**Hand-over after the visit to the peptide laboratory**

The customer separates peptides and small proteins by reversed-phase liquid chromatography. They want a packed C18 column with a 150 x 4.6 mm bed, because their methods are written for that bed, and a reusable storage pack for it. The packing is 5 µm silica with 300 Å pores. We expect 5,000 a year.

**Connections.** Both ends take the customer's 1/16 in (1.59 mm) capillaries in standard 10-32 UNF coned ports, 40° included. The capillary must bottom 2 to 3.3 mm past its ferrule's tip. Open volume between capillary and bed filter: 2 µL at most per end.

**Duty.** Up to 350 bar, with empty hardware proved at three times that. Water, methanol and acetonitrile, pH 2 to 7.5, 5 to 60 °C. The outside is wiped with solvent. The flow direction must be marked.

**Room.** The column oven has 200 mm between port faces and 20 mm across. The column, closed for storage, may weigh 100 g.

**Handling.** The ports are closed wet for storage, by fingers alone, with no more than 400 N mm. Any push-on cover or lid should need 10 to 60 N to pull off. Technicians change a blocked inlet filter themselves with two ordinary spanners, and must be able to wipe the end of the bed tube.

**Storage.** The closed pack must fit a drawer slot 230 mm long and 35 mm square. It mustn't roll off a bench, and the column should be visible without opening it.

**Maker.** A column packer with a small turning shop. It has no form tool for fine internal cones, and its powder press can't make open-pored filter discs.

# The design

## What the brief turns into

I size for the 350 bar asked and for a proof test at 1050 bar. Three loads follow.

- **Bore.** The tube must stay elastic at proof.
- **End thrust.** If the inner seal leaks, pressure reaches the front ferrule's seal, 6.9 mm across: 37.4 mm² x 35 MPa = 1.3 kN, and 3.9 kN at proof.
- **Blocked filter.** The whole pump pressure can stand across a filter disc. The packed bed backs the inlet disc; only the end piece can back the outlet disc.

The oven leaves 25 mm beyond each end of the bed. A port with its capillary stop takes 11 mm, so port and tube socket go into one piece.

## A thin tube that can't carry a thread

The 100 g limit, the proof pressure and the filter change decide the tube and its joint together. Stresses are von Mises at the bore at the proof test's 1050 bar: √3 · p · D²/(D² − 4.6²).

| Tube and joint | Bore stress | Tube mass | Verdict |
|---|---|---|---|
| 12.7 mm tube, threaded ends | low | 132 g | over the limit by itself |
| 8 mm tube, 1 mm pitch thread cut on it | about 340 MPa at the 6.77 mm root | 40 g | strong and light enough, but the round tube gives the second spanner no hold |
| 6.35 mm tube, 28 tpi thread cut on it | about 790 MPa at the 5.24 mm root | under 18 g | yields |
| 6.35 mm tube, swaged ferrules | 383 MPa | 18 g | chosen |

At 1050 bar the plain tube reaches 383 MPa, so I ask for cold-drawn 316 with 420 MPa proof stress.

Each end has a nut, two ferrules and an end fitting with a 7/16-20 thread. The ferrules are 316 worked to 300 HV or more; the tube is held to 230 HV at most, so they bite into it. The front ferrule's 15° cone enters a 20° seat, and the back ferrule's 30° nose enters a 45° cup. Each nose therefore touches first and closes, from a 6.42 mm bore to 6.27 mm, which is 0.04 mm a side into the tube.

## Sealing before the ferrules

A metal seal at the ferrule alone would leave the gap round the tube open to the sample. The filter therefore sits in a PEEK ring between tube end and socket floor. The ring is 0.84 mm thick and is squeezed to the disc's 0.79 mm. At about 100 MPa on the tube's 13.1 mm² end face, that takes 1.3 kN. With the 3.9 kN of proof thrust, the joint has 5.2 kN to hold.

The squeeze depends on where the ferrules stop. Each end is swaged in its own fitting on a hardened 0.79 mm blank, so the fitting seats just as the ring comes flush. The price is that fittings can't be swapped between ends or columns.

## Spreading the flow without breaking the filter

A 0.4 mm passage opens into a shallow cone over the disc. A cone as wide as the bore would leave the disc unsupported: with a freely held edge, 1.24 · p · a²/t² gives 368 MPa at 350 bar. A 2.2 mm cone gives 84 MPa, against a yield of about 90 MPa for this open grade (an estimate). Before release the disc's maker must guarantee that yield, or the cone shrinks to 2 mm, for 70 MPa. The flat land round the cone backs the rest, and the disc's pores carry liquid to the rim.

Passage and cone hold 0.61 µL. The gap round the capillary, up to the end of the port's cone, adds 0.54 µL.

## A port without a form tool

The port cone is bored with a micro bar, from 2.6 to 1.85 mm across, with a short run-out below it. That leaves a seat only 1 mm long. The flat pilot floor lies 11 mm from the face and 2.6 mm past the end of the cone.

## Closing it for storage

A PEEK plug seals on the same cone. Its head stands 0.8 mm clear of the fitting, so the cone is the stop. A soft cap covers plug and fitting, stretched 0.5 to 0.7 mm over the hexagon's corners.

For the pack I weigh a hinged moulded box against a clear tube with two lids. The box needs a mould as long as the column; the tube is sawn from extruded stock, 23 mm outside with a 0.6 mm wall. Its 21.8 mm bore takes the 17.4 mm caps, and its 205 mm length takes the 194.8 mm capped column. Each lid has a 29 mm square foot, which stops rolling. A bead in its neck is stretched 0.75 mm over the tube. At 0.6 mm I estimate a grip of 9 to 32 N, just under target at the low end; in proportion, 0.75 mm gives 11 to 40 N, and the cap goes on harder too.

## Pieces, materials and processes

| Piece | Material | Process and what it asks |
|---|---|---|
| Column tube | 316, cold-drawn | sawn, faced, honed; stock outside size |
| Nut, end fitting | 316; cold-drawn for the fitting, 420 MPa proof stress | turned from hexagon bar; a relief behind the fitting's thread, room for the tap in the nut; nut thread silvered against galling |
| Ferrules | 316, hardened by cold work | turned in one chucking; lands instead of knife edges |
| Filter disc and ring | sintered stainless, PEEK | bought as one graded unit |
| Port plug | PEEK | injection moulded; no seam across the cone |
| End cap, storage cap | TPE, 85 Shore A | injection moulded; draft on the end cap, slides for the storage cap's neck |
| Labels, clear sleeve | polyester film, 0.1 mm | die-cut flat, then wrapped |
| Storage tube | PETG | extruded, cut to length |

The bonded silica is bought too. At 5,000 columns a year the shop turns 40,000 nuts, fittings and ferrules; its machine hours are still to be worked out.

## Order of assembly

1. Clean the wetted pieces. Put nut, back ferrule and front ferrule on each end and swage, half a turn past finger-tight, on the blank.
2. Proof-test empty samples of each lot.
3. Fit the outlet filter and fitting. Pump in the silica slurry, release the pressure and scrape the bed flush.
4. Fit the inlet filter and fitting. Test for leaks and separation.
5. Flush with storage liquid and screw in the plugs.
6. Wrap the labels, arrow toward the outlet, then the sleeve. Push on the end caps.
7. Label the storage tube, cap one end, slide the column in and cap the other.

## Check against the brief

| Target | Verdict |
|---|---|
| Bed 150 x 4.6 mm | met |
| 10-32 coned ports, stop 2 to 3.3 mm past the ferrule | met: 2.6 mm for a ferrule that ends with the cone |
| 2 µL per end | met: about 1.2 µL with the gap round the capillary, for the same ferrule |
| 350 bar, proof at three times | tube met along its length, 383 MPa against 420, but not shown at its ends: the ring's squeeze can bring them to about 430 MPa, so the tube needs a higher proof stress or a closer sum; fitting not shown, about 380 MPa against 420 if the ring leaks, before the ferrule's wedging; joint to be tested |
| Solvents, pH, 5 to 60 °C | to be tested on leak samples; wetted pieces are 316, PEEK and the packing. Outside, label print, adhesive and caps need a wiping test with each solvent |
| Flow direction marked | met by the long label's printed arrow; the print isn't in the model yet |
| 200 mm between port faces, 20 mm across | met: 176 mm, and 16 mm over the nut's corners |
| 100 g | met: about 80 g (tube 18, nuts 20, fittings 30, the rest 12) |
| Port closed with 400 N mm | to be tested; 300 N mm expected |
| Covers pull off at 10 to 60 N | to be tested; about 15 N for end caps, 11 to 40 N for storage caps |
| Filter change with two spanners | met: 1/2 and 9/16 in hexagons; the tube's end stands at least 1 mm out of the nut |
| Pack 230 x 35 x 35 mm | missed in the worst position: 208 x 29 x 29 mm with the two feet turned in line, but twisted 45° apart they need just over 35 mm; 28.5 mm feet would need 34.5 mm |
| Pack doesn't roll, column visible | met: square feet with 20 mm flats; clear tube |

**Weak spots**

- If the ring leaks at 1050 bar, the fitting's wall at the front ferrule's seal, 9.55 mm at the thread root over 6.9 mm, sees about 380 MPa. The ferrule's wedging adds to that, by an amount to be worked out before release. Soft 316 bar won't take that, so the fittings are turned from cold-drawn 316 with 420 MPa proof stress, like the tube, at the price of faster tool wear. The lot proof test still matters. It also proves the ferrules' grip.
- The blocked-filter margin is thin and rests on the disc's grade; it stays open until the yield is guaranteed or the cone narrowed.
- Both ends look alike, so only the arrow gives the direction.
- The filter ring is loose once the fitting is off, and the column itself rolls on a bench.

design.py (build123d, millimetres) builds the pieces and their assembly, and ends with product, the parts list, where each made piece names the folder of its shop programs. Its other words: bodies: what moves as one, the first standing still; joins: how the copies of a body hold; joints: a tree, each at 0 in the pose drawn; after: joints that move first; holds_by: the pair that keeps a setting, or hand, or load; loose: taken away before the rest moves; stops: copies that meet at the end of a range; order: each copy with the way it comes from, and how far; show: about six seconds of the product at work; stands: false if it is held, hung or bolted down; comes_out: pulls right out; beside: lies by the product; in_place: wound, tied or threaded where it sits; yearly: how many are made in a year; spec: the ratings, loads, sizes and flows of such a product; fills: oil, gas, sand, potting or vacuum in a vessel, not drawn.

FILE: design.py
"""Reversed-phase HPLC column, C18, 150 x 4.6 mm, capped, beside its storage tube."""

from math import atan, degrees, pi, radians, tan

from build123d import *


# The pieces of each column end share one origin: z = 0 is the tube's end, and +z points outward.
BED_L = 150
BED_D = 4.6
TUBE_D, TUBE_BREAK = 6.35, 0.1  # 1/4 in tube
TUBE_PROOF = 420  # MPa at least, cold-drawn: the bore stays elastic at three times the working pressure
CONE = 20  # half angle of the ferrule seat and of the port
TAPER = tan(radians(CONE))
HEX_CHAMFER = tan(radians(30))

# Ringed frit: its PEEK ring stands proud of each face, and is squeezed flush between tube end and fitting
FRIT_T, RING_D, RING_PROUD = 0.79, 6.4, 0.025

# End fitting: 1/2 in hexagon, 1/4 in compression socket, 7/16-20 UNF thread
FITTING_AF, FITTING_CORNERS = 12.7, 14.4
FITTING_PROOF = 420  # MPa at least, cold-drawn: the socket stays elastic at proof pressure even if the frit's ring leaks
FITTING_MOUTH, HEX_FROM = -7.5, 3
THREAD_D, THREAD_P, THREAD_CHAMFER = 11.11, 1.27, 0.9
RELIEF_D, RELIEF_W = 9.4, 2.6
SOCKET_D, SEAT_D = 6.45, 8
SEAT_END = FITTING_MOUTH + (SEAT_D - SOCKET_D) / 2 / TAPER
SPREADER_D, SPREADER_ANGLE, PASSAGE_D = 2.2, 140, 0.4  # the flat land round the cone backs a blocked frit
SPREADER_TIP = FRIT_T + SPREADER_D / 2 / tan(radians(SPREADER_ANGLE / 2))

# Port: standard 10-32 UNF coned port for 1/16 in capillary, with 5 of full thread ahead of the tap's lead
PORT_FACE = 13
PORT_D, PORT_P, PORT_THREAD_L = 4.83, 0.794, 6.2
PORT_CORE_D, PORT_CORE_L, PORT_MOUTH_D = 4.05, 7.4, 5.4  # the room under the tap takes the cone's wide end
PORT_CONE_D, PILOT_D, PILOT_L = 2.6, 1.65, 2.3
RUNOUT_D = 1.85  # the bored cone ends in a short run-out, which clears a ferrule's tip
PORT_CONE_TOP = PORT_FACE - PORT_CORE_L
PORT_CONE_END = PORT_CONE_TOP - (PORT_CONE_D - RUNOUT_D) / 2 / TAPER
PILOT_TOP = PORT_CONE_TOP - (PORT_CONE_D - PILOT_D) / 2 / TAPER
PILOT_FLOOR = PILOT_TOP - PILOT_L

# Ferrules: each cone is slimmer than its seat, so that swaging closes the nose first and sinks it into the tube
FERRULE_D, FERRULE_BORE, CUP_D = 9, 6.42, 8
FRONT_SLOPE, BACK_SLOPE = tan(radians(15)), tan(radians(30))  # the back ferrule's seat is a cup of 45 degrees
NOSE_D, BAND_D = 6.9, 7.6  # once swaged, each bears on its seat between these
BITE_D, BITE_L, BITE_RUNOUT = 6.27, 0.2, 0.8
FRONT_REAR, BACK_FLANGE, BACK_REAR = -10.2, -11, -12.2
FRONT_NOSE, FRONT_BAND = (FITTING_MOUTH + (SEAT_D - d) / 2 / TAPER for d in (NOSE_D, BAND_D))
BACK_NOSE, BACK_BAND = (FRONT_REAR + (CUP_D - d) / 2 for d in (NOSE_D, BAND_D))
FRONT_CONE_END = FRONT_BAND - (FERRULE_D - BAND_D) / 2 / FRONT_SLOPE
BACK_CONE_END = BACK_BAND - (CUP_D - BAND_D) / 2 / BACK_SLOPE
FRONT_BLANK_NOSE_D = BAND_D - 2 * (FRONT_NOSE - FRONT_BAND) * FRONT_SLOPE
BACK_BLANK_NOSE_D = BAND_D - 2 * (BACK_NOSE - BACK_BAND) * BACK_SLOPE

# Nut: 9/16 in hexagon with a round collar, fully tightened; with the fitting off, the tube's end stands out of it
NUT_AF, NUT_CORNERS, NUT_REAR, NUT_HOLE = 14.29, 16, -15, 6.5
COLLAR_D, COLLAR_L, COLLAR_R = 12.6, 1.6, 1
NUT_FRONT, NUT_CORE_D, NUT_THREAD_L = -1, 9.9, 9.2  # 7/16-20 UNF thread

# Port plug: standard 10-32 UNF coned fitting; its cone is squeezed into the port's
PLUG_TIP_D, PLUG_NECK_D, PLUG_SQUEEZE = 1.9, 3.8, 0.02
PLUG_TIP = PILOT_TOP + ((PLUG_TIP_D - PILOT_D) / 2 - PLUG_SQUEEZE) / TAPER
PLUG_NECK = PLUG_TIP + (PLUG_NECK_D - PLUG_TIP_D) / 2 / TAPER
PLUG_THREAD_FROM, PLUG_HEAD, PLUG_TOP = PORT_FACE - 4.4, PORT_FACE + 0.8, PORT_FACE + 8
PLUG_HEAD_D, PLUG_WALL = 11, 1.6
FLUTES, FLUTE_D, FLUTE_DEPTH, PLUG_ROOT_R, PLUG_DRAFT = 12, 1.6, 0.5, 0.5, 1

# End cap: soft, stretched over the corners of the fitting; its lip covers the end of the nut
CAP_D, CAP_MOUTH, CAP_TOP, CAP_EDGE_R, CAP_LIP_R = 17.4, -1.6, 22.4, 0.7, 0.3
CAP_MOUTH_BORE, CAP_BORE, CAP_FLOOR = 15.6, 13.9, PLUG_TOP + 0.2
CAP_DRAFT = tan(radians(0.55))

# Labels and sleeve, placed from the middle of the column: adhesive film that laps over itself
FILM_T, ADHESIVE_T = 0.1, 0.02
PLY = FILM_T + ADHESIVE_T
LABEL_RADII = [TUBE_D / 2 + half * PLY / 2 for half in range(3)]  # inside each half turn
SLEEVE_RADII = [LABEL_RADII[-1] + FILM_T + half * PLY / 2 for half in range(2)]
SHORT_LABEL_L, SHORT_LABEL_AT = 20, -59
LONG_LABEL_L, LONG_LABEL_AT = 75, -37
SLEEVE_L, SLEEVE_AT, SLEEVE_SLACK = 52, 7, 2.6

# Storage tube, and its labels placed from the open end
STORE_D = 23
STORE_L, STORE_WALL = 205, 0.6
STICKER_R = 2
WARNING_L, WARNING_ANGLE, WARNING_AT, WARNING_CLOCK = 49, 95, 32, 287
NAME_L, NAME_ANGLE, NAME_AT, NAME_CLOCK = 19, 220, 100, 230

# Storage cap: soft, with a square foot that stops the tube rolling
FOOT_W, FOOT_CORNER_R, FOOT_EDGE_R = 29, 4.5, 2
NECK_D, NECK_H, NECK_WALL, NECK_LIP_R = 25.4, 17, 1.5, 0.5
FLARE_H, FLARE_R, FLARE_ANGLE = 11.5, 4.5, 70
NECK_PLAY, NECK_GRIP, BEAD_W = 0.1, 0.75, 2  # the bore clears the tube, and its bead is stretched over it

AXIS_H = CAP_D / 2
INLET_CLOCK, OUTLET_CLOCK = -11, -4
STORE_AT, STORE_HEADING = (-71.5, 85), -3
STORE_TILT = degrees(atan((FOOT_W - STORE_D) / 2 / (STORE_L - FLARE_H / 2)))
LOOSE_CAP_AT, LOOSE_CAP_HEADING = (-77.5, 45.5), 33


def half_section(*points):
    """A half section about Z, from (diameter, z) corners."""
    with BuildSketch(Plane.XZ) as section:
        Polygon(*[(d / 2, z) for d, z in points], align=None)
    return section.sketch


def make_column_tube():
    with BuildPart() as tube:
        Cylinder(TUBE_D / 2, BED_L)
        chamfer(tube.edges().filter_by(GeomType.CIRCLE), TUBE_BREAK)
        Hole(BED_D / 2)
    return tube.part


def make_frit():
    """A porous disc of 2 micron grade: the solvent passes through it and the silica stays."""
    with BuildPart() as frit:
        with BuildSketch():
            Circle(BED_D / 2)
        extrude(amount=FRIT_T)
    return frit.part


def make_frit_ring():
    """It seals the frit's rim, the tube's end and the socket's floor, and keeps the sample out of the joint."""
    with BuildPart() as ring:
        with BuildSketch(Plane.XY.offset(-RING_PROUD)):
            Circle(RING_D / 2)
            Circle(BED_D / 2, mode=Mode.SUBTRACT)
        extrude(amount=FRIT_T + 2 * RING_PROUD)
    return ring.part


def make_end_fitting():
    corner = (FITTING_CORNERS - FITTING_AF) / 2 * HEX_CHAMFER
    with BuildPart() as fitting:
        revolve(half_section(
            (0, FITTING_MOUTH), (THREAD_D - 2 * THREAD_CHAMFER, FITTING_MOUTH),
            (THREAD_D, FITTING_MOUTH + THREAD_CHAMFER), (THREAD_D, HEX_FROM - RELIEF_W),
            (RELIEF_D, HEX_FROM - RELIEF_W), (RELIEF_D, HEX_FROM),
            (FITTING_AF, HEX_FROM), (FITTING_CORNERS, HEX_FROM + corner),
            (FITTING_CORNERS, PORT_FACE - corner), (FITTING_AF, PORT_FACE), (0, PORT_FACE)), Axis.Z)
        with BuildSketch():
            RegularPolygon(FITTING_AF / 2, 6, major_radius=False)
        extrude(amount=PORT_FACE, both=True, mode=Mode.INTERSECT)
        # Ferrule seat, tube socket, and the cone that spreads the flow over the frit
        revolve(half_section(
            (0, FITTING_MOUTH), (SEAT_D, FITTING_MOUTH), (SOCKET_D, SEAT_END), (SOCKET_D, FRIT_T),
            (SPREADER_D, FRIT_T), (0, SPREADER_TIP)), Axis.Z, mode=Mode.SUBTRACT)
        # Capillary stop, pilot, cone and thread of the 10-32 port
        revolve(half_section(
            (0, PILOT_FLOOR), (PILOT_D, PILOT_FLOOR), (PILOT_D, PILOT_TOP),
            (RUNOUT_D, PILOT_TOP), (RUNOUT_D, PORT_CONE_END), (PORT_CONE_D, PORT_CONE_TOP),
            (PORT_CORE_D, PORT_CONE_TOP), (PORT_CORE_D, PORT_FACE - PORT_THREAD_L),
            (PORT_D, PORT_FACE - PORT_THREAD_L), (PORT_D, PORT_FACE - (PORT_MOUTH_D - PORT_D) / 2),
            (PORT_MOUTH_D, PORT_FACE), (0, PORT_FACE)), Axis.Z, mode=Mode.SUBTRACT)
        Hole(PASSAGE_D / 2)
    return fitting.part


def ferrule_nose(z, blank_d, swaged):
    """The corners of a ferrule's nose at z, from the bore outward: closed into the tube, or as turned."""
    if swaged:
        return (FERRULE_BORE, z - BITE_RUNOUT), (BITE_D, z - BITE_L), (BITE_D, z), (NOSE_D, z)
    return (FERRULE_BORE, z), (blank_d, z)


def make_front_ferrule(swaged=True):
    with BuildPart() as ferrule:
        revolve(half_section(
            *ferrule_nose(FRONT_NOSE, FRONT_BLANK_NOSE_D, swaged), (BAND_D, FRONT_BAND), (FERRULE_D, FRONT_CONE_END),
            (FERRULE_D, FRONT_REAR), (CUP_D, FRONT_REAR), (FERRULE_BORE, FRONT_REAR + (CUP_D - FERRULE_BORE) / 2)), Axis.Z)
    return ferrule.part


def make_back_ferrule(swaged=True):
    with BuildPart() as ferrule:
        revolve(half_section(
            *ferrule_nose(BACK_NOSE, BACK_BLANK_NOSE_D, swaged), (BAND_D, BACK_BAND), (CUP_D, BACK_CONE_END), (CUP_D, BACK_FLANGE),
            (FERRULE_D, BACK_FLANGE), (FERRULE_D, BACK_REAR), (FERRULE_BORE, BACK_REAR)), Axis.Z)
    return ferrule.part


def make_nut():
    shoulder = NUT_REAR + COLLAR_L
    with BuildPart() as nut:
        revolve(half_section(
            (0, NUT_REAR), (COLLAR_D, NUT_REAR), (COLLAR_D, shoulder),
            (NUT_CORNERS, shoulder + (NUT_CORNERS - COLLAR_D) / 2 * HEX_CHAMFER),
            (NUT_CORNERS, NUT_FRONT - (NUT_CORNERS - NUT_AF) / 2 * HEX_CHAMFER),
            (NUT_AF, NUT_FRONT), (0, NUT_FRONT)), Axis.Z)
        fillet(nut.faces().sort_by(Axis.Z)[0].edges(), COLLAR_R)
        with BuildSketch():
            RegularPolygon(NUT_AF / 2, 6, major_radius=False)
        extrude(amount=-NUT_REAR, both=True, mode=Mode.INTERSECT)
        with Locations((0, 0, NUT_FRONT)):
            Hole(THREAD_D / 2, NUT_THREAD_L)
            Hole(NUT_CORE_D / 2, NUT_FRONT - BACK_REAR)
            Hole(NUT_HOLE / 2)
    return nut.part


def make_port_plug():
    with BuildPart() as plug:
        revolve(half_section(
            (0, PLUG_TIP), (PLUG_TIP_D, PLUG_TIP), (PLUG_NECK_D, PLUG_NECK),
            (PLUG_NECK_D, PLUG_THREAD_FROM - (PORT_D - PLUG_NECK_D) / 2), (PORT_D, PLUG_THREAD_FROM),
            (PORT_D, PLUG_HEAD), (0, PLUG_HEAD)), Axis.Z)
        with BuildSketch(Plane.XY.offset(PLUG_HEAD)):
            Circle(PLUG_HEAD_D / 2)
            with PolarLocations((PLUG_HEAD_D + FLUTE_D) / 2 - FLUTE_DEPTH, FLUTES, start_angle=180 / FLUTES):
                Circle(FLUTE_D / 2, mode=Mode.SUBTRACT)
        extrude(amount=PLUG_TOP - PLUG_HEAD, taper=PLUG_DRAFT)
        fillet(plug.faces().filter_by(Plane.XY).sort_by(Axis.Z)[1].inner_wires()[0].edges(), PLUG_ROOT_R)
        # The head is cored to an even wall
        with BuildSketch(Plane.XY.offset(PLUG_TOP)):
            Circle(PLUG_HEAD_D / 2 - PLUG_WALL)
        extrude(amount=PLUG_HEAD + PLUG_WALL - PLUG_TOP, taper=PLUG_DRAFT, mode=Mode.SUBTRACT)
        fillet(plug.faces().filter_by(Plane.XY).sort_by(Axis.Z)[2].edges(), PLUG_ROOT_R)
    return plug.part


def make_end_cap():
    def drafted(d, start, z):
        return d - 2 * (z - start) * CAP_DRAFT, z

    with BuildPart() as cap:
        revolve(half_section(
            (0, CAP_TOP), drafted(CAP_D, CAP_MOUTH, CAP_TOP), (CAP_D, CAP_MOUTH), (CAP_MOUTH_BORE, CAP_MOUTH),
            drafted(CAP_MOUTH_BORE, CAP_MOUTH, NUT_FRONT), (CAP_BORE, HEX_FROM),
            drafted(CAP_BORE, HEX_FROM, CAP_FLOOR), (0, CAP_FLOOR)), Axis.Z)
        lip, floor, top = cap.faces().filter_by(Plane.XY).sort_by(Axis.Z)
        fillet(top.edges(), CAP_EDGE_R)
        fillet(floor.edges() + lip.edges(), CAP_LIP_R)
    return cap.part


def wound(radii, length, slack=0):
    """Film wound in half turns from -x by way of -y, with a straight run of slack before and after each."""
    with BuildPart() as film:
        with BuildSketch():
            with BuildLine():
                at, way = Vector(-radii[0] - FILM_T / 2, slack), Vector(0, -1)
                for radius in [*radii, None]:
                    if slack:
                        at = Line(at, at + way * slack) @ 1
                    if radius:
                        at, way = JernArc(at, way, radius + FILM_T / 2, 180) @ 1, -way
            trace(line_width=FILM_T)
        extrude(amount=length)
    return film.part


def make_short_label():
    return wound(LABEL_RADII, SHORT_LABEL_L)


def make_long_label():
    """Its print, which is left off, has the flow arrow that points to the outlet."""
    return wound(LABEL_RADII, LONG_LABEL_L)


def make_clear_sleeve():
    """A loop of film that sticks to the labels on one side and stands off them on the other."""
    return wound(SLEEVE_RADII, SLEEVE_L, SLEEVE_SLACK)


def sticker(length, angle):
    """Film laid round the storage tube over an angle, centred on +x, from z = 0."""
    with BuildPart() as film:
        with BuildSketch(Plane.XZ.rotated((0, 0, -angle / 2))):
            with Locations((STORE_D / 2, 0)):
                Rectangle(FILM_T, length, align=(Align.MIN, Align.MIN))
        revolve(axis=Axis.Z, revolution_arc=angle)
    return film.part


def make_storage_tube():
    with BuildPart() as tube:
        with BuildSketch():
            Circle(STORE_D / 2)
            Circle(STORE_D / 2 - STORE_WALL, mode=Mode.SUBTRACT)
        extrude(amount=STORE_L)
    return tube.part


def make_warning_label():
    with BuildPart() as label:
        add(sticker(WARNING_L, 180))
        for side, edge in ((-1, Align.MIN), (1, Align.MAX)):
            with BuildSketch(Plane.YZ.rotated((0, 0, side * WARNING_ANGLE / 2))):
                RectangleRounded(STORE_D, WARNING_L, STICKER_R, align=(edge, Align.MIN))
            extrude(amount=STORE_D, both=True, mode=Mode.INTERSECT)
    return label.part


def make_name_label():
    return sticker(NAME_L, NAME_ANGLE)


def storage_cap_form(inset):
    """The storage cap's solid form, inset from its outside: a round neck that flares into a square foot."""
    neck = NECK_D / 2 - inset
    with BuildPart() as form:
        with BuildSketch(Plane.XZ):
            with BuildLine():
                flare = JernArc((neck, FLARE_H), (0, -1), FLARE_R + inset, FLARE_ANGLE)
                shoulder = PolarLine(flare @ 1, FOOT_W / 4, direction=flare % 1)
                Polyline(shoulder @ 1, ((shoulder @ 1).X, inset), (0, inset), (0, NECK_H), (neck, NECK_H), flare @ 0)
            make_face()
        revolve(axis=Axis.Z)
        with BuildSketch():
            RectangleRounded(FOOT_W - 2 * inset, FOOT_W - 2 * inset, FOOT_CORNER_R - inset)
        extrude(amount=NECK_H, mode=Mode.INTERSECT)
        creases = form.edges().filter_by(lambda edge: edge.geom_type in (GeomType.BSPLINE, GeomType.HYPERBOLA))
        fillet(creases + form.faces().sort_by(Axis.Z)[0].edges(), FOOT_EDGE_R - inset)
    return form.part


def make_storage_cap():
    bore = (STORE_D + NECK_PLAY) / 2
    with BuildPart() as cap:
        add(storage_cap_form(0))
        add(storage_cap_form(NECK_WALL), mode=Mode.SUBTRACT)  # the foot is hollow to an even wall
        with Locations((0, 0, NECK_H)):
            Hole(bore, NECK_H - FOOT_EDGE_R)
        # The neck guides the tube, and a shallow round bead at its root grips it
        with BuildSketch(Plane.XZ):
            with BuildLine():
                bead = SagittaArc((bore, FLARE_H - BEAD_W / 2), (bore, FLARE_H + BEAD_W / 2), (NECK_PLAY + NECK_GRIP) / 2)
                Line(bead @ 1, bead @ 0)
            make_face()
        revolve(axis=Axis.Z)
        fillet(cap.faces().sort_by(Axis.Z)[-1].edges(), NECK_LIP_R)
    return cap.part


COLUMN = Pos(0, 0, AXIS_H) * Rot(0, 90, 0)
INLET = Pos(-BED_L / 2, 0, AXIS_H) * Rot(0, -90, 0) * Rot(0, 0, INLET_CLOCK)
OUTLET = Pos(BED_L / 2, 0, AXIS_H) * Rot(0, 90, 0) * Rot(0, 0, OUTLET_CLOCK)
ENDS = [INLET, OUTLET]
STORE = Pos(*STORE_AT, STORE_D / 2) * Rot(0, 0, STORE_HEADING) * Rot(0, 90 - STORE_TILT, 0)

if __name__ == "__main__":
    frit, ring, fitting, nut = make_frit(), make_frit_ring(), make_end_fitting(), make_nut()
    front, back, plug, cap = make_front_ferrule(), make_back_ferrule(), make_port_plug(), make_end_cap()
    short_label, storage_cap = make_short_label(), make_storage_cap()
    assembly = Compound(children=[
        COLUMN * make_column_tube(),  # Column tube-1
        *[end * nut for end in ENDS],  # Nut
        *[end * back for end in ENDS],  # Back ferrule
        *[end * front for end in ENDS],  # Front ferrule
        *[end * frit for end in ENDS],  # Frit
        *[end * ring for end in ENDS],  # Frit ring
        *[end * fitting for end in ENDS],  # End fitting
        *[end * plug for end in ENDS],  # Port plug
        *[end * cap for end in ENDS],  # End cap
        COLUMN * Pos(0, 0, LONG_LABEL_AT) * make_long_label(),  # Long label-1
        COLUMN * Pos(0, 0, SHORT_LABEL_AT) * short_label,  # Short label-1
        COLUMN * Pos(0, 0, -SHORT_LABEL_AT - SHORT_LABEL_L) * short_label,  # Short label-2
        COLUMN * Pos(0, 0, SLEEVE_AT + SLEEVE_L) * Rot(0, 180, 0) * make_clear_sleeve(),  # Clear sleeve-1
        STORE * make_storage_tube(),  # Storage tube-1
        STORE * Pos(0, 0, WARNING_AT) * Rot(0, 0, WARNING_CLOCK) * make_warning_label(),  # Warning label-1
        STORE * Pos(0, 0, NAME_AT) * Rot(0, 0, NAME_CLOCK) * make_name_label(),  # Name label-1
        Pos(*LOOSE_CAP_AT) * Rot(0, 0, LOOSE_CAP_HEADING) * storage_cap,  # Storage cap-1
        STORE * Pos(0, 0, STORE_L + NECK_WALL) * Rot(180, 0, 0) * storage_cap,  # Storage cap-2
    ])

STEEL, FILM, GREEN = "stainless steel 316", "polyester film", "#0b6b3c plastic"
SOFT = "TPE"
PLUG_TURN, FITTING_TURN, CAP_PULL, STORE_PULL = 6 * 360, 6 * 360, 30, 20
WORKING_BAR = 350
RINGED_FRIT = f"ringed column frit, 2 micron, 316 disc {BED_D} x {FRIT_T} in a PEEK ring {RING_D}"
SIDES = [(1, "inlet", INLET, [-1, 0, 0]), (2, "outlet", OUTLET, [1, 0, 0])]


def steel(folder, **more):
    return {"folder": folder, "material": STEEL, "finish": "stainless steel", **more}


def film(folder, finish="white plastic"):
    return {"folder": folder, "material": FILM, "finish": finish, "flexible": True}


def thread(male, d, pitch, start, end):
    return {"male": male, "d": d, "pitch": pitch, "from": [0, 0, start], "to": [0, 0, end]}


def spot(place, x=0, y=0, z=0):
    return list((place * Pos(x, y, z)).position)


def act(name, curve, source="worked", **how):
    return {"act": name, "from": curve[0][0], "to": curve[-1][0], "curve": curve, "source": source, **how}


def at_cap(n, side, end, _):
    return {"joint": f"{side} cap", "grip": f"End cap-{n}", "at": spot(end, y=CAP_D / 2, z=PORT_FACE), "hold": f"Nut-{n}",
            "by": [[f"End cap-{n}", f"End fitting-{n}"], [f"End cap-{n}", f"Nut-{n}"]]}


def at_plug(n, side, end, _):
    return {"joint": f"{side} plug", "grip": f"Port plug-{n}", "at": spot(end, x=PLUG_HEAD_D / 2, z=(PLUG_HEAD + PLUG_TOP) / 2),
            "hold": f"End fitting-{n}", "by": [[f"Port plug-{n}", f"End fitting-{n}"]], "source": "usual finger torque"}


AT_PORT = {"mate": "10-32 fitting", "at": spot(INLET, z=PORT_FACE), "hold": "End fitting-1",
           "by": ["the capillary's ferrule wedging in the port cone"], "source": "usual finger torque"}
AT_STORE = {"joint": "storage cap", "grip": "Storage cap-2", "at": spot(STORE, y=FOOT_W / 2, z=STORE_L - FOOT_EDGE_R),
            "hold": "Storage tube-1", "by": [["Storage cap-2", "Storage tube-1"]]}

product = {
    "name": "C18 HPLC column 150 x 4.6 mm",
    "yearly": 5000,
    "pieces": {
        "Column tube": steel("column_tube"),
        "Nut": steel("nut", threads=[thread(False, THREAD_D, THREAD_P, NUT_FRONT, NUT_FRONT - NUT_THREAD_L)]),
        "Back ferrule": steel("back_ferrule", set=True),
        "Front ferrule": steel("front_ferrule", set=True),
        "Frit": {"bought": RINGED_FRIT, "material": "sintered stainless steel", "finish": "stainless steel"},
        "Frit ring": {"bought": RINGED_FRIT, "material": "PEEK", "finish": "black plastic"},
        "End fitting": steel("end_fitting", threads=[
            thread(True, THREAD_D, THREAD_P, FITTING_MOUTH, HEX_FROM - RELIEF_W),
            thread(False, PORT_D, PORT_P, PORT_FACE, PORT_FACE - PORT_THREAD_L)]),
        "Port plug": {"folder": "port_plug", "material": "PEEK", "finish": "black plastic",
                      "threads": [thread(True, PORT_D, PORT_P, PLUG_THREAD_FROM, PLUG_HEAD - PLUG_ROOT_R)]},
        "End cap": {"folder": "end_cap", "material": SOFT, "finish": GREEN},
        "Long label": film("long_label"),
        "Short label": film("short_label"),
        "Clear sleeve": film("clear_sleeve", "clear"),
        "Storage tube": {"folder": "storage_tube", "material": "PETG", "finish": "clear"},
        "Warning label": film("warning_label"),
        "Name label": film("name_label"),
        "Storage cap": {"folder": "storage_cap", "material": SOFT, "finish": GREEN},
    },
    "bodies": {
        "column": ["Column tube-1"],
        **{f"{side} cap": [f"End cap-{n}"] for n, side, *_ in SIDES},
        **{f"{side} nut": [f"Nut-{n}"] for n, side, *_ in SIDES},
        **{f"{side} fitting": [f"End fitting-{n}"] for n, side, *_ in SIDES},
        **{f"{side} plug": [f"Port plug-{n}"] for n, side, *_ in SIDES},
        "storage cap": ["Storage cap-2"],
    },
    "joins": [
        *[[f"{ferrule} ferrule-{n}", "Column tube-1", "crimp"] for ferrule in ("Front", "Back") for n in (1, 2)],
        *[[label, "Column tube-1", "glue"] for label in ("Long label-1", "Short label-1", "Short label-2")],
        *[["Clear sleeve-1", label, "glue"] for label in ("Long label-1", "Short label-2")],
        *[[label, "Storage tube-1", "glue"] for label in ("Warning label-1", "Name label-1")],
    ],
    "joints": [
        *[{"name": f"{side} nut", "type": "hinge", "on": "column", "moves": f"{side} nut", "at": spot(end), "axis": out,
           "after": {f"{side} cap": CAP_PULL}, "holds_by": [f"Nut-{n}", f"Back ferrule-{n}"]}
          for n, side, end, out in SIDES],
        *[{"name": f"{side} fitting", "type": "screw", "on": f"{side} nut", "moves": f"{side} fitting", "at": spot(end),
           "axis": out, "pitch": THREAD_P, "range": [0, FITTING_TURN], "comes_out": True, "after": {f"{side} cap": CAP_PULL}}
          for n, side, end, out in SIDES],
        *[{"name": f"{side} cap", "type": "slide", "on": "column", "moves": f"{side} cap", "at": spot(end), "axis": out,
           "range": [0, CAP_PULL], "loose": True, "holds_by": [f"End cap-{n}", f"End fitting-{n}"]}
          for n, side, end, out in SIDES],
        *[{"name": f"{side} plug", "type": "screw", "on": f"{side} fitting", "moves": f"{side} plug", "at": spot(end, z=PORT_FACE),
           "axis": out, "pitch": PORT_P, "range": [0, PLUG_TURN], "comes_out": True, "after": {f"{side} cap": CAP_PULL}}
          for n, side, end, out in SIDES],
        {"name": "storage cap", "type": "slide", "on": "column", "moves": "storage cap", "at": spot(STORE, z=STORE_L),
         "axis": list(STORE.z_axis.direction), "range": [0, STORE_PULL], "loose": True,
         "holds_by": ["Storage cap-2", "Storage tube-1"]},
    ],
    "stops": [{"joint": f"{side} {joint}", "at": 0, "between": [f"{moving}-{n}", f"{seat}-{n}"]} for n, side, *_ in SIDES
              for joint, moving, seat in (("plug", "Port plug", "End fitting"), ("fitting", "End fitting", "Front ferrule"))],
    # The packed bed between the frits is 1.5 g of C18 silica, 5 micron, 300 angstrom, wet with methanol and water
    "fills": [{"in": "Column tube-1", "of": "sand", "litres": round(pi / 4 * BED_D ** 2 * BED_L / 1e6, 5)}],
    "stands": False,  # the column has no feet and rolls: in use a hand, or the clips of a column oven, hold it
    "beside": ["Storage tube-1", "Warning label-1", "Name label-1", "Storage cap-1", "Storage cap-2"],
    "order": [
        {"put": ["Column tube-1"]},
        *[{"put": [f"{piece}-{n}"], "from": out, "travel": 20}
          for n, _, _, out in SIDES for piece in ("Nut", "Back ferrule", "Front ferrule")],
        # Each end is swaged, 1/2 turn past finger-tight, in the fitting that it keeps, on a hardened blank as thick as
        # the frit's disc: whatever its socket's depth, the fitting then seats on its ferrule just as the frit's ring is flush
        {"put": ["Frit-2", "Frit ring-2"], "from": [1, 0, 0], "travel": 15},
        {"put": ["End fitting-2"], "from": [1, 0, 0], "travel": 15},
        # The silica slurry is pumped in at the open inlet and scraped flush
        {"put": ["Frit-1", "Frit ring-1"], "from": [-1, 0, 0], "travel": 15},
        {"put": ["End fitting-1"], "from": [-1, 0, 0], "travel": 15},
        *[{"put": [f"Port plug-{n}"], "from": out, "travel": 12} for n, _, _, out in SIDES],
        {"put": ["Long label-1", "Short label-1", "Short label-2"], "in_place": "wound"},
        {"put": ["Clear sleeve-1"], "in_place": "wound"},
        *[{"put": [f"End cap-{n}"], "from": out, "travel": CAP_PULL} for n, _, _, out in SIDES],
        {"put": ["Storage tube-1"], "from": [0, 0, 1], "travel": 30},
        {"put": ["Warning label-1", "Name label-1"], "in_place": "wound"},
        {"put": ["Storage cap-2"], "from": list(STORE.z_axis.direction), "travel": STORE_PULL},
        {"put": ["Storage cap-1"], "from": [0, 0, 1], "travel": 30},
    ],
    "show": [
        {"move": {"inlet cap": CAP_PULL, "outlet cap": CAP_PULL}, "seconds": 1.2},
        {"move": {"inlet plug": PLUG_TURN, "outlet plug": PLUG_TURN}, "seconds": 2},
        {"move": {"inlet plug": 0, "outlet plug": 0}, "seconds": 1.8},
        {"move": {"inlet cap": 0, "outlet cap": 0}, "seconds": 1},
    ],
    "spec": {
        "mates": [["End fitting-1", "10-32 port"], ["End fitting-2", "10-32 port"], ["Port plug-1", "10-32 fitting"]],
        "wetted": ["Column tube-1", *[f"{piece}-{n}" for piece in ("End fitting", "Frit", "Frit ring", "Front ferrule", "Port plug")
                                      for n in (1, 2)]],
        "meets": ["water", "methanol", "acetonitrile"], "range_c": [5, 60], "bar": WORKING_BAR,
        "loads": [{"in": "Column tube-1", "bar": 3 * WORKING_BAR}, {"joint": "inlet plug", "newton_metres": 0.4}],
        # The flow is water with methanol or acetonitrile, and runs through the pores of the frits and the bed
        "flows": [{"of": "water", "bar": WORKING_BAR, "bore": PASSAGE_D,
                   "in": spot(INLET, z=PILOT_FLOOR + 1), "out": spot(OUTLET, z=PILOT_FLOOR + 1),
                   "open": {"inlet plug": PLUG_TURN, "outlet plug": PLUG_TURN}}],
        "acts": [
            act("pull storage cap off", [[0, 0], [0.5, 22.5], [2, 18.8], [9, 18.8], [11, 0.1], [STORE_PULL, 0.1]], **AT_STORE),
            act("lift", [[0, 0.8], [50, 0.8]], mate="bench", grip="Column tube-1", at=spot(COLUMN), by=["weight"]),
            *[act(f"pull {side[1]} cap off", [[0, 0], [0.5, 15], [5, 7], [10, 0.1], [CAP_PULL, 0.1]], **at_cap(*side))
              for side in SIDES],
            *[act(f"unscrew {side[1]} plug", [[0, 0], [3, 150], [25, 15], [90, 4], [PLUG_TURN, 3]], **at_plug(*side))
              for side in SIDES],
            act("fitting nut", [[0, 3], [PLUG_TURN - 180, 6], [PLUG_TURN - 90, 120], [PLUG_TURN, 400]], **AT_PORT),
            act("undo fitting nut", [[PLUG_TURN, 220], [PLUG_TURN - 60, 40], [PLUG_TURN - 180, 6], [0, 3]], **AT_PORT),
            act("screw plug in", [[PLUG_TURN, 3], [90, 4], [25, 15], [0, 300]], **at_plug(*SIDES[0])),
            act("push cap on", [[CAP_PULL, 0.1], [10, 0.1], [5, 7], [0, 16]], **at_cap(*SIDES[0])),
            act("push storage cap on", [[STORE_PULL, 0.1], [11, 0.1], [10, 22.5], [9, 18.8], [0.5, 18.8], [0, 22.5]], **AT_STORE),
        ],
    },
}
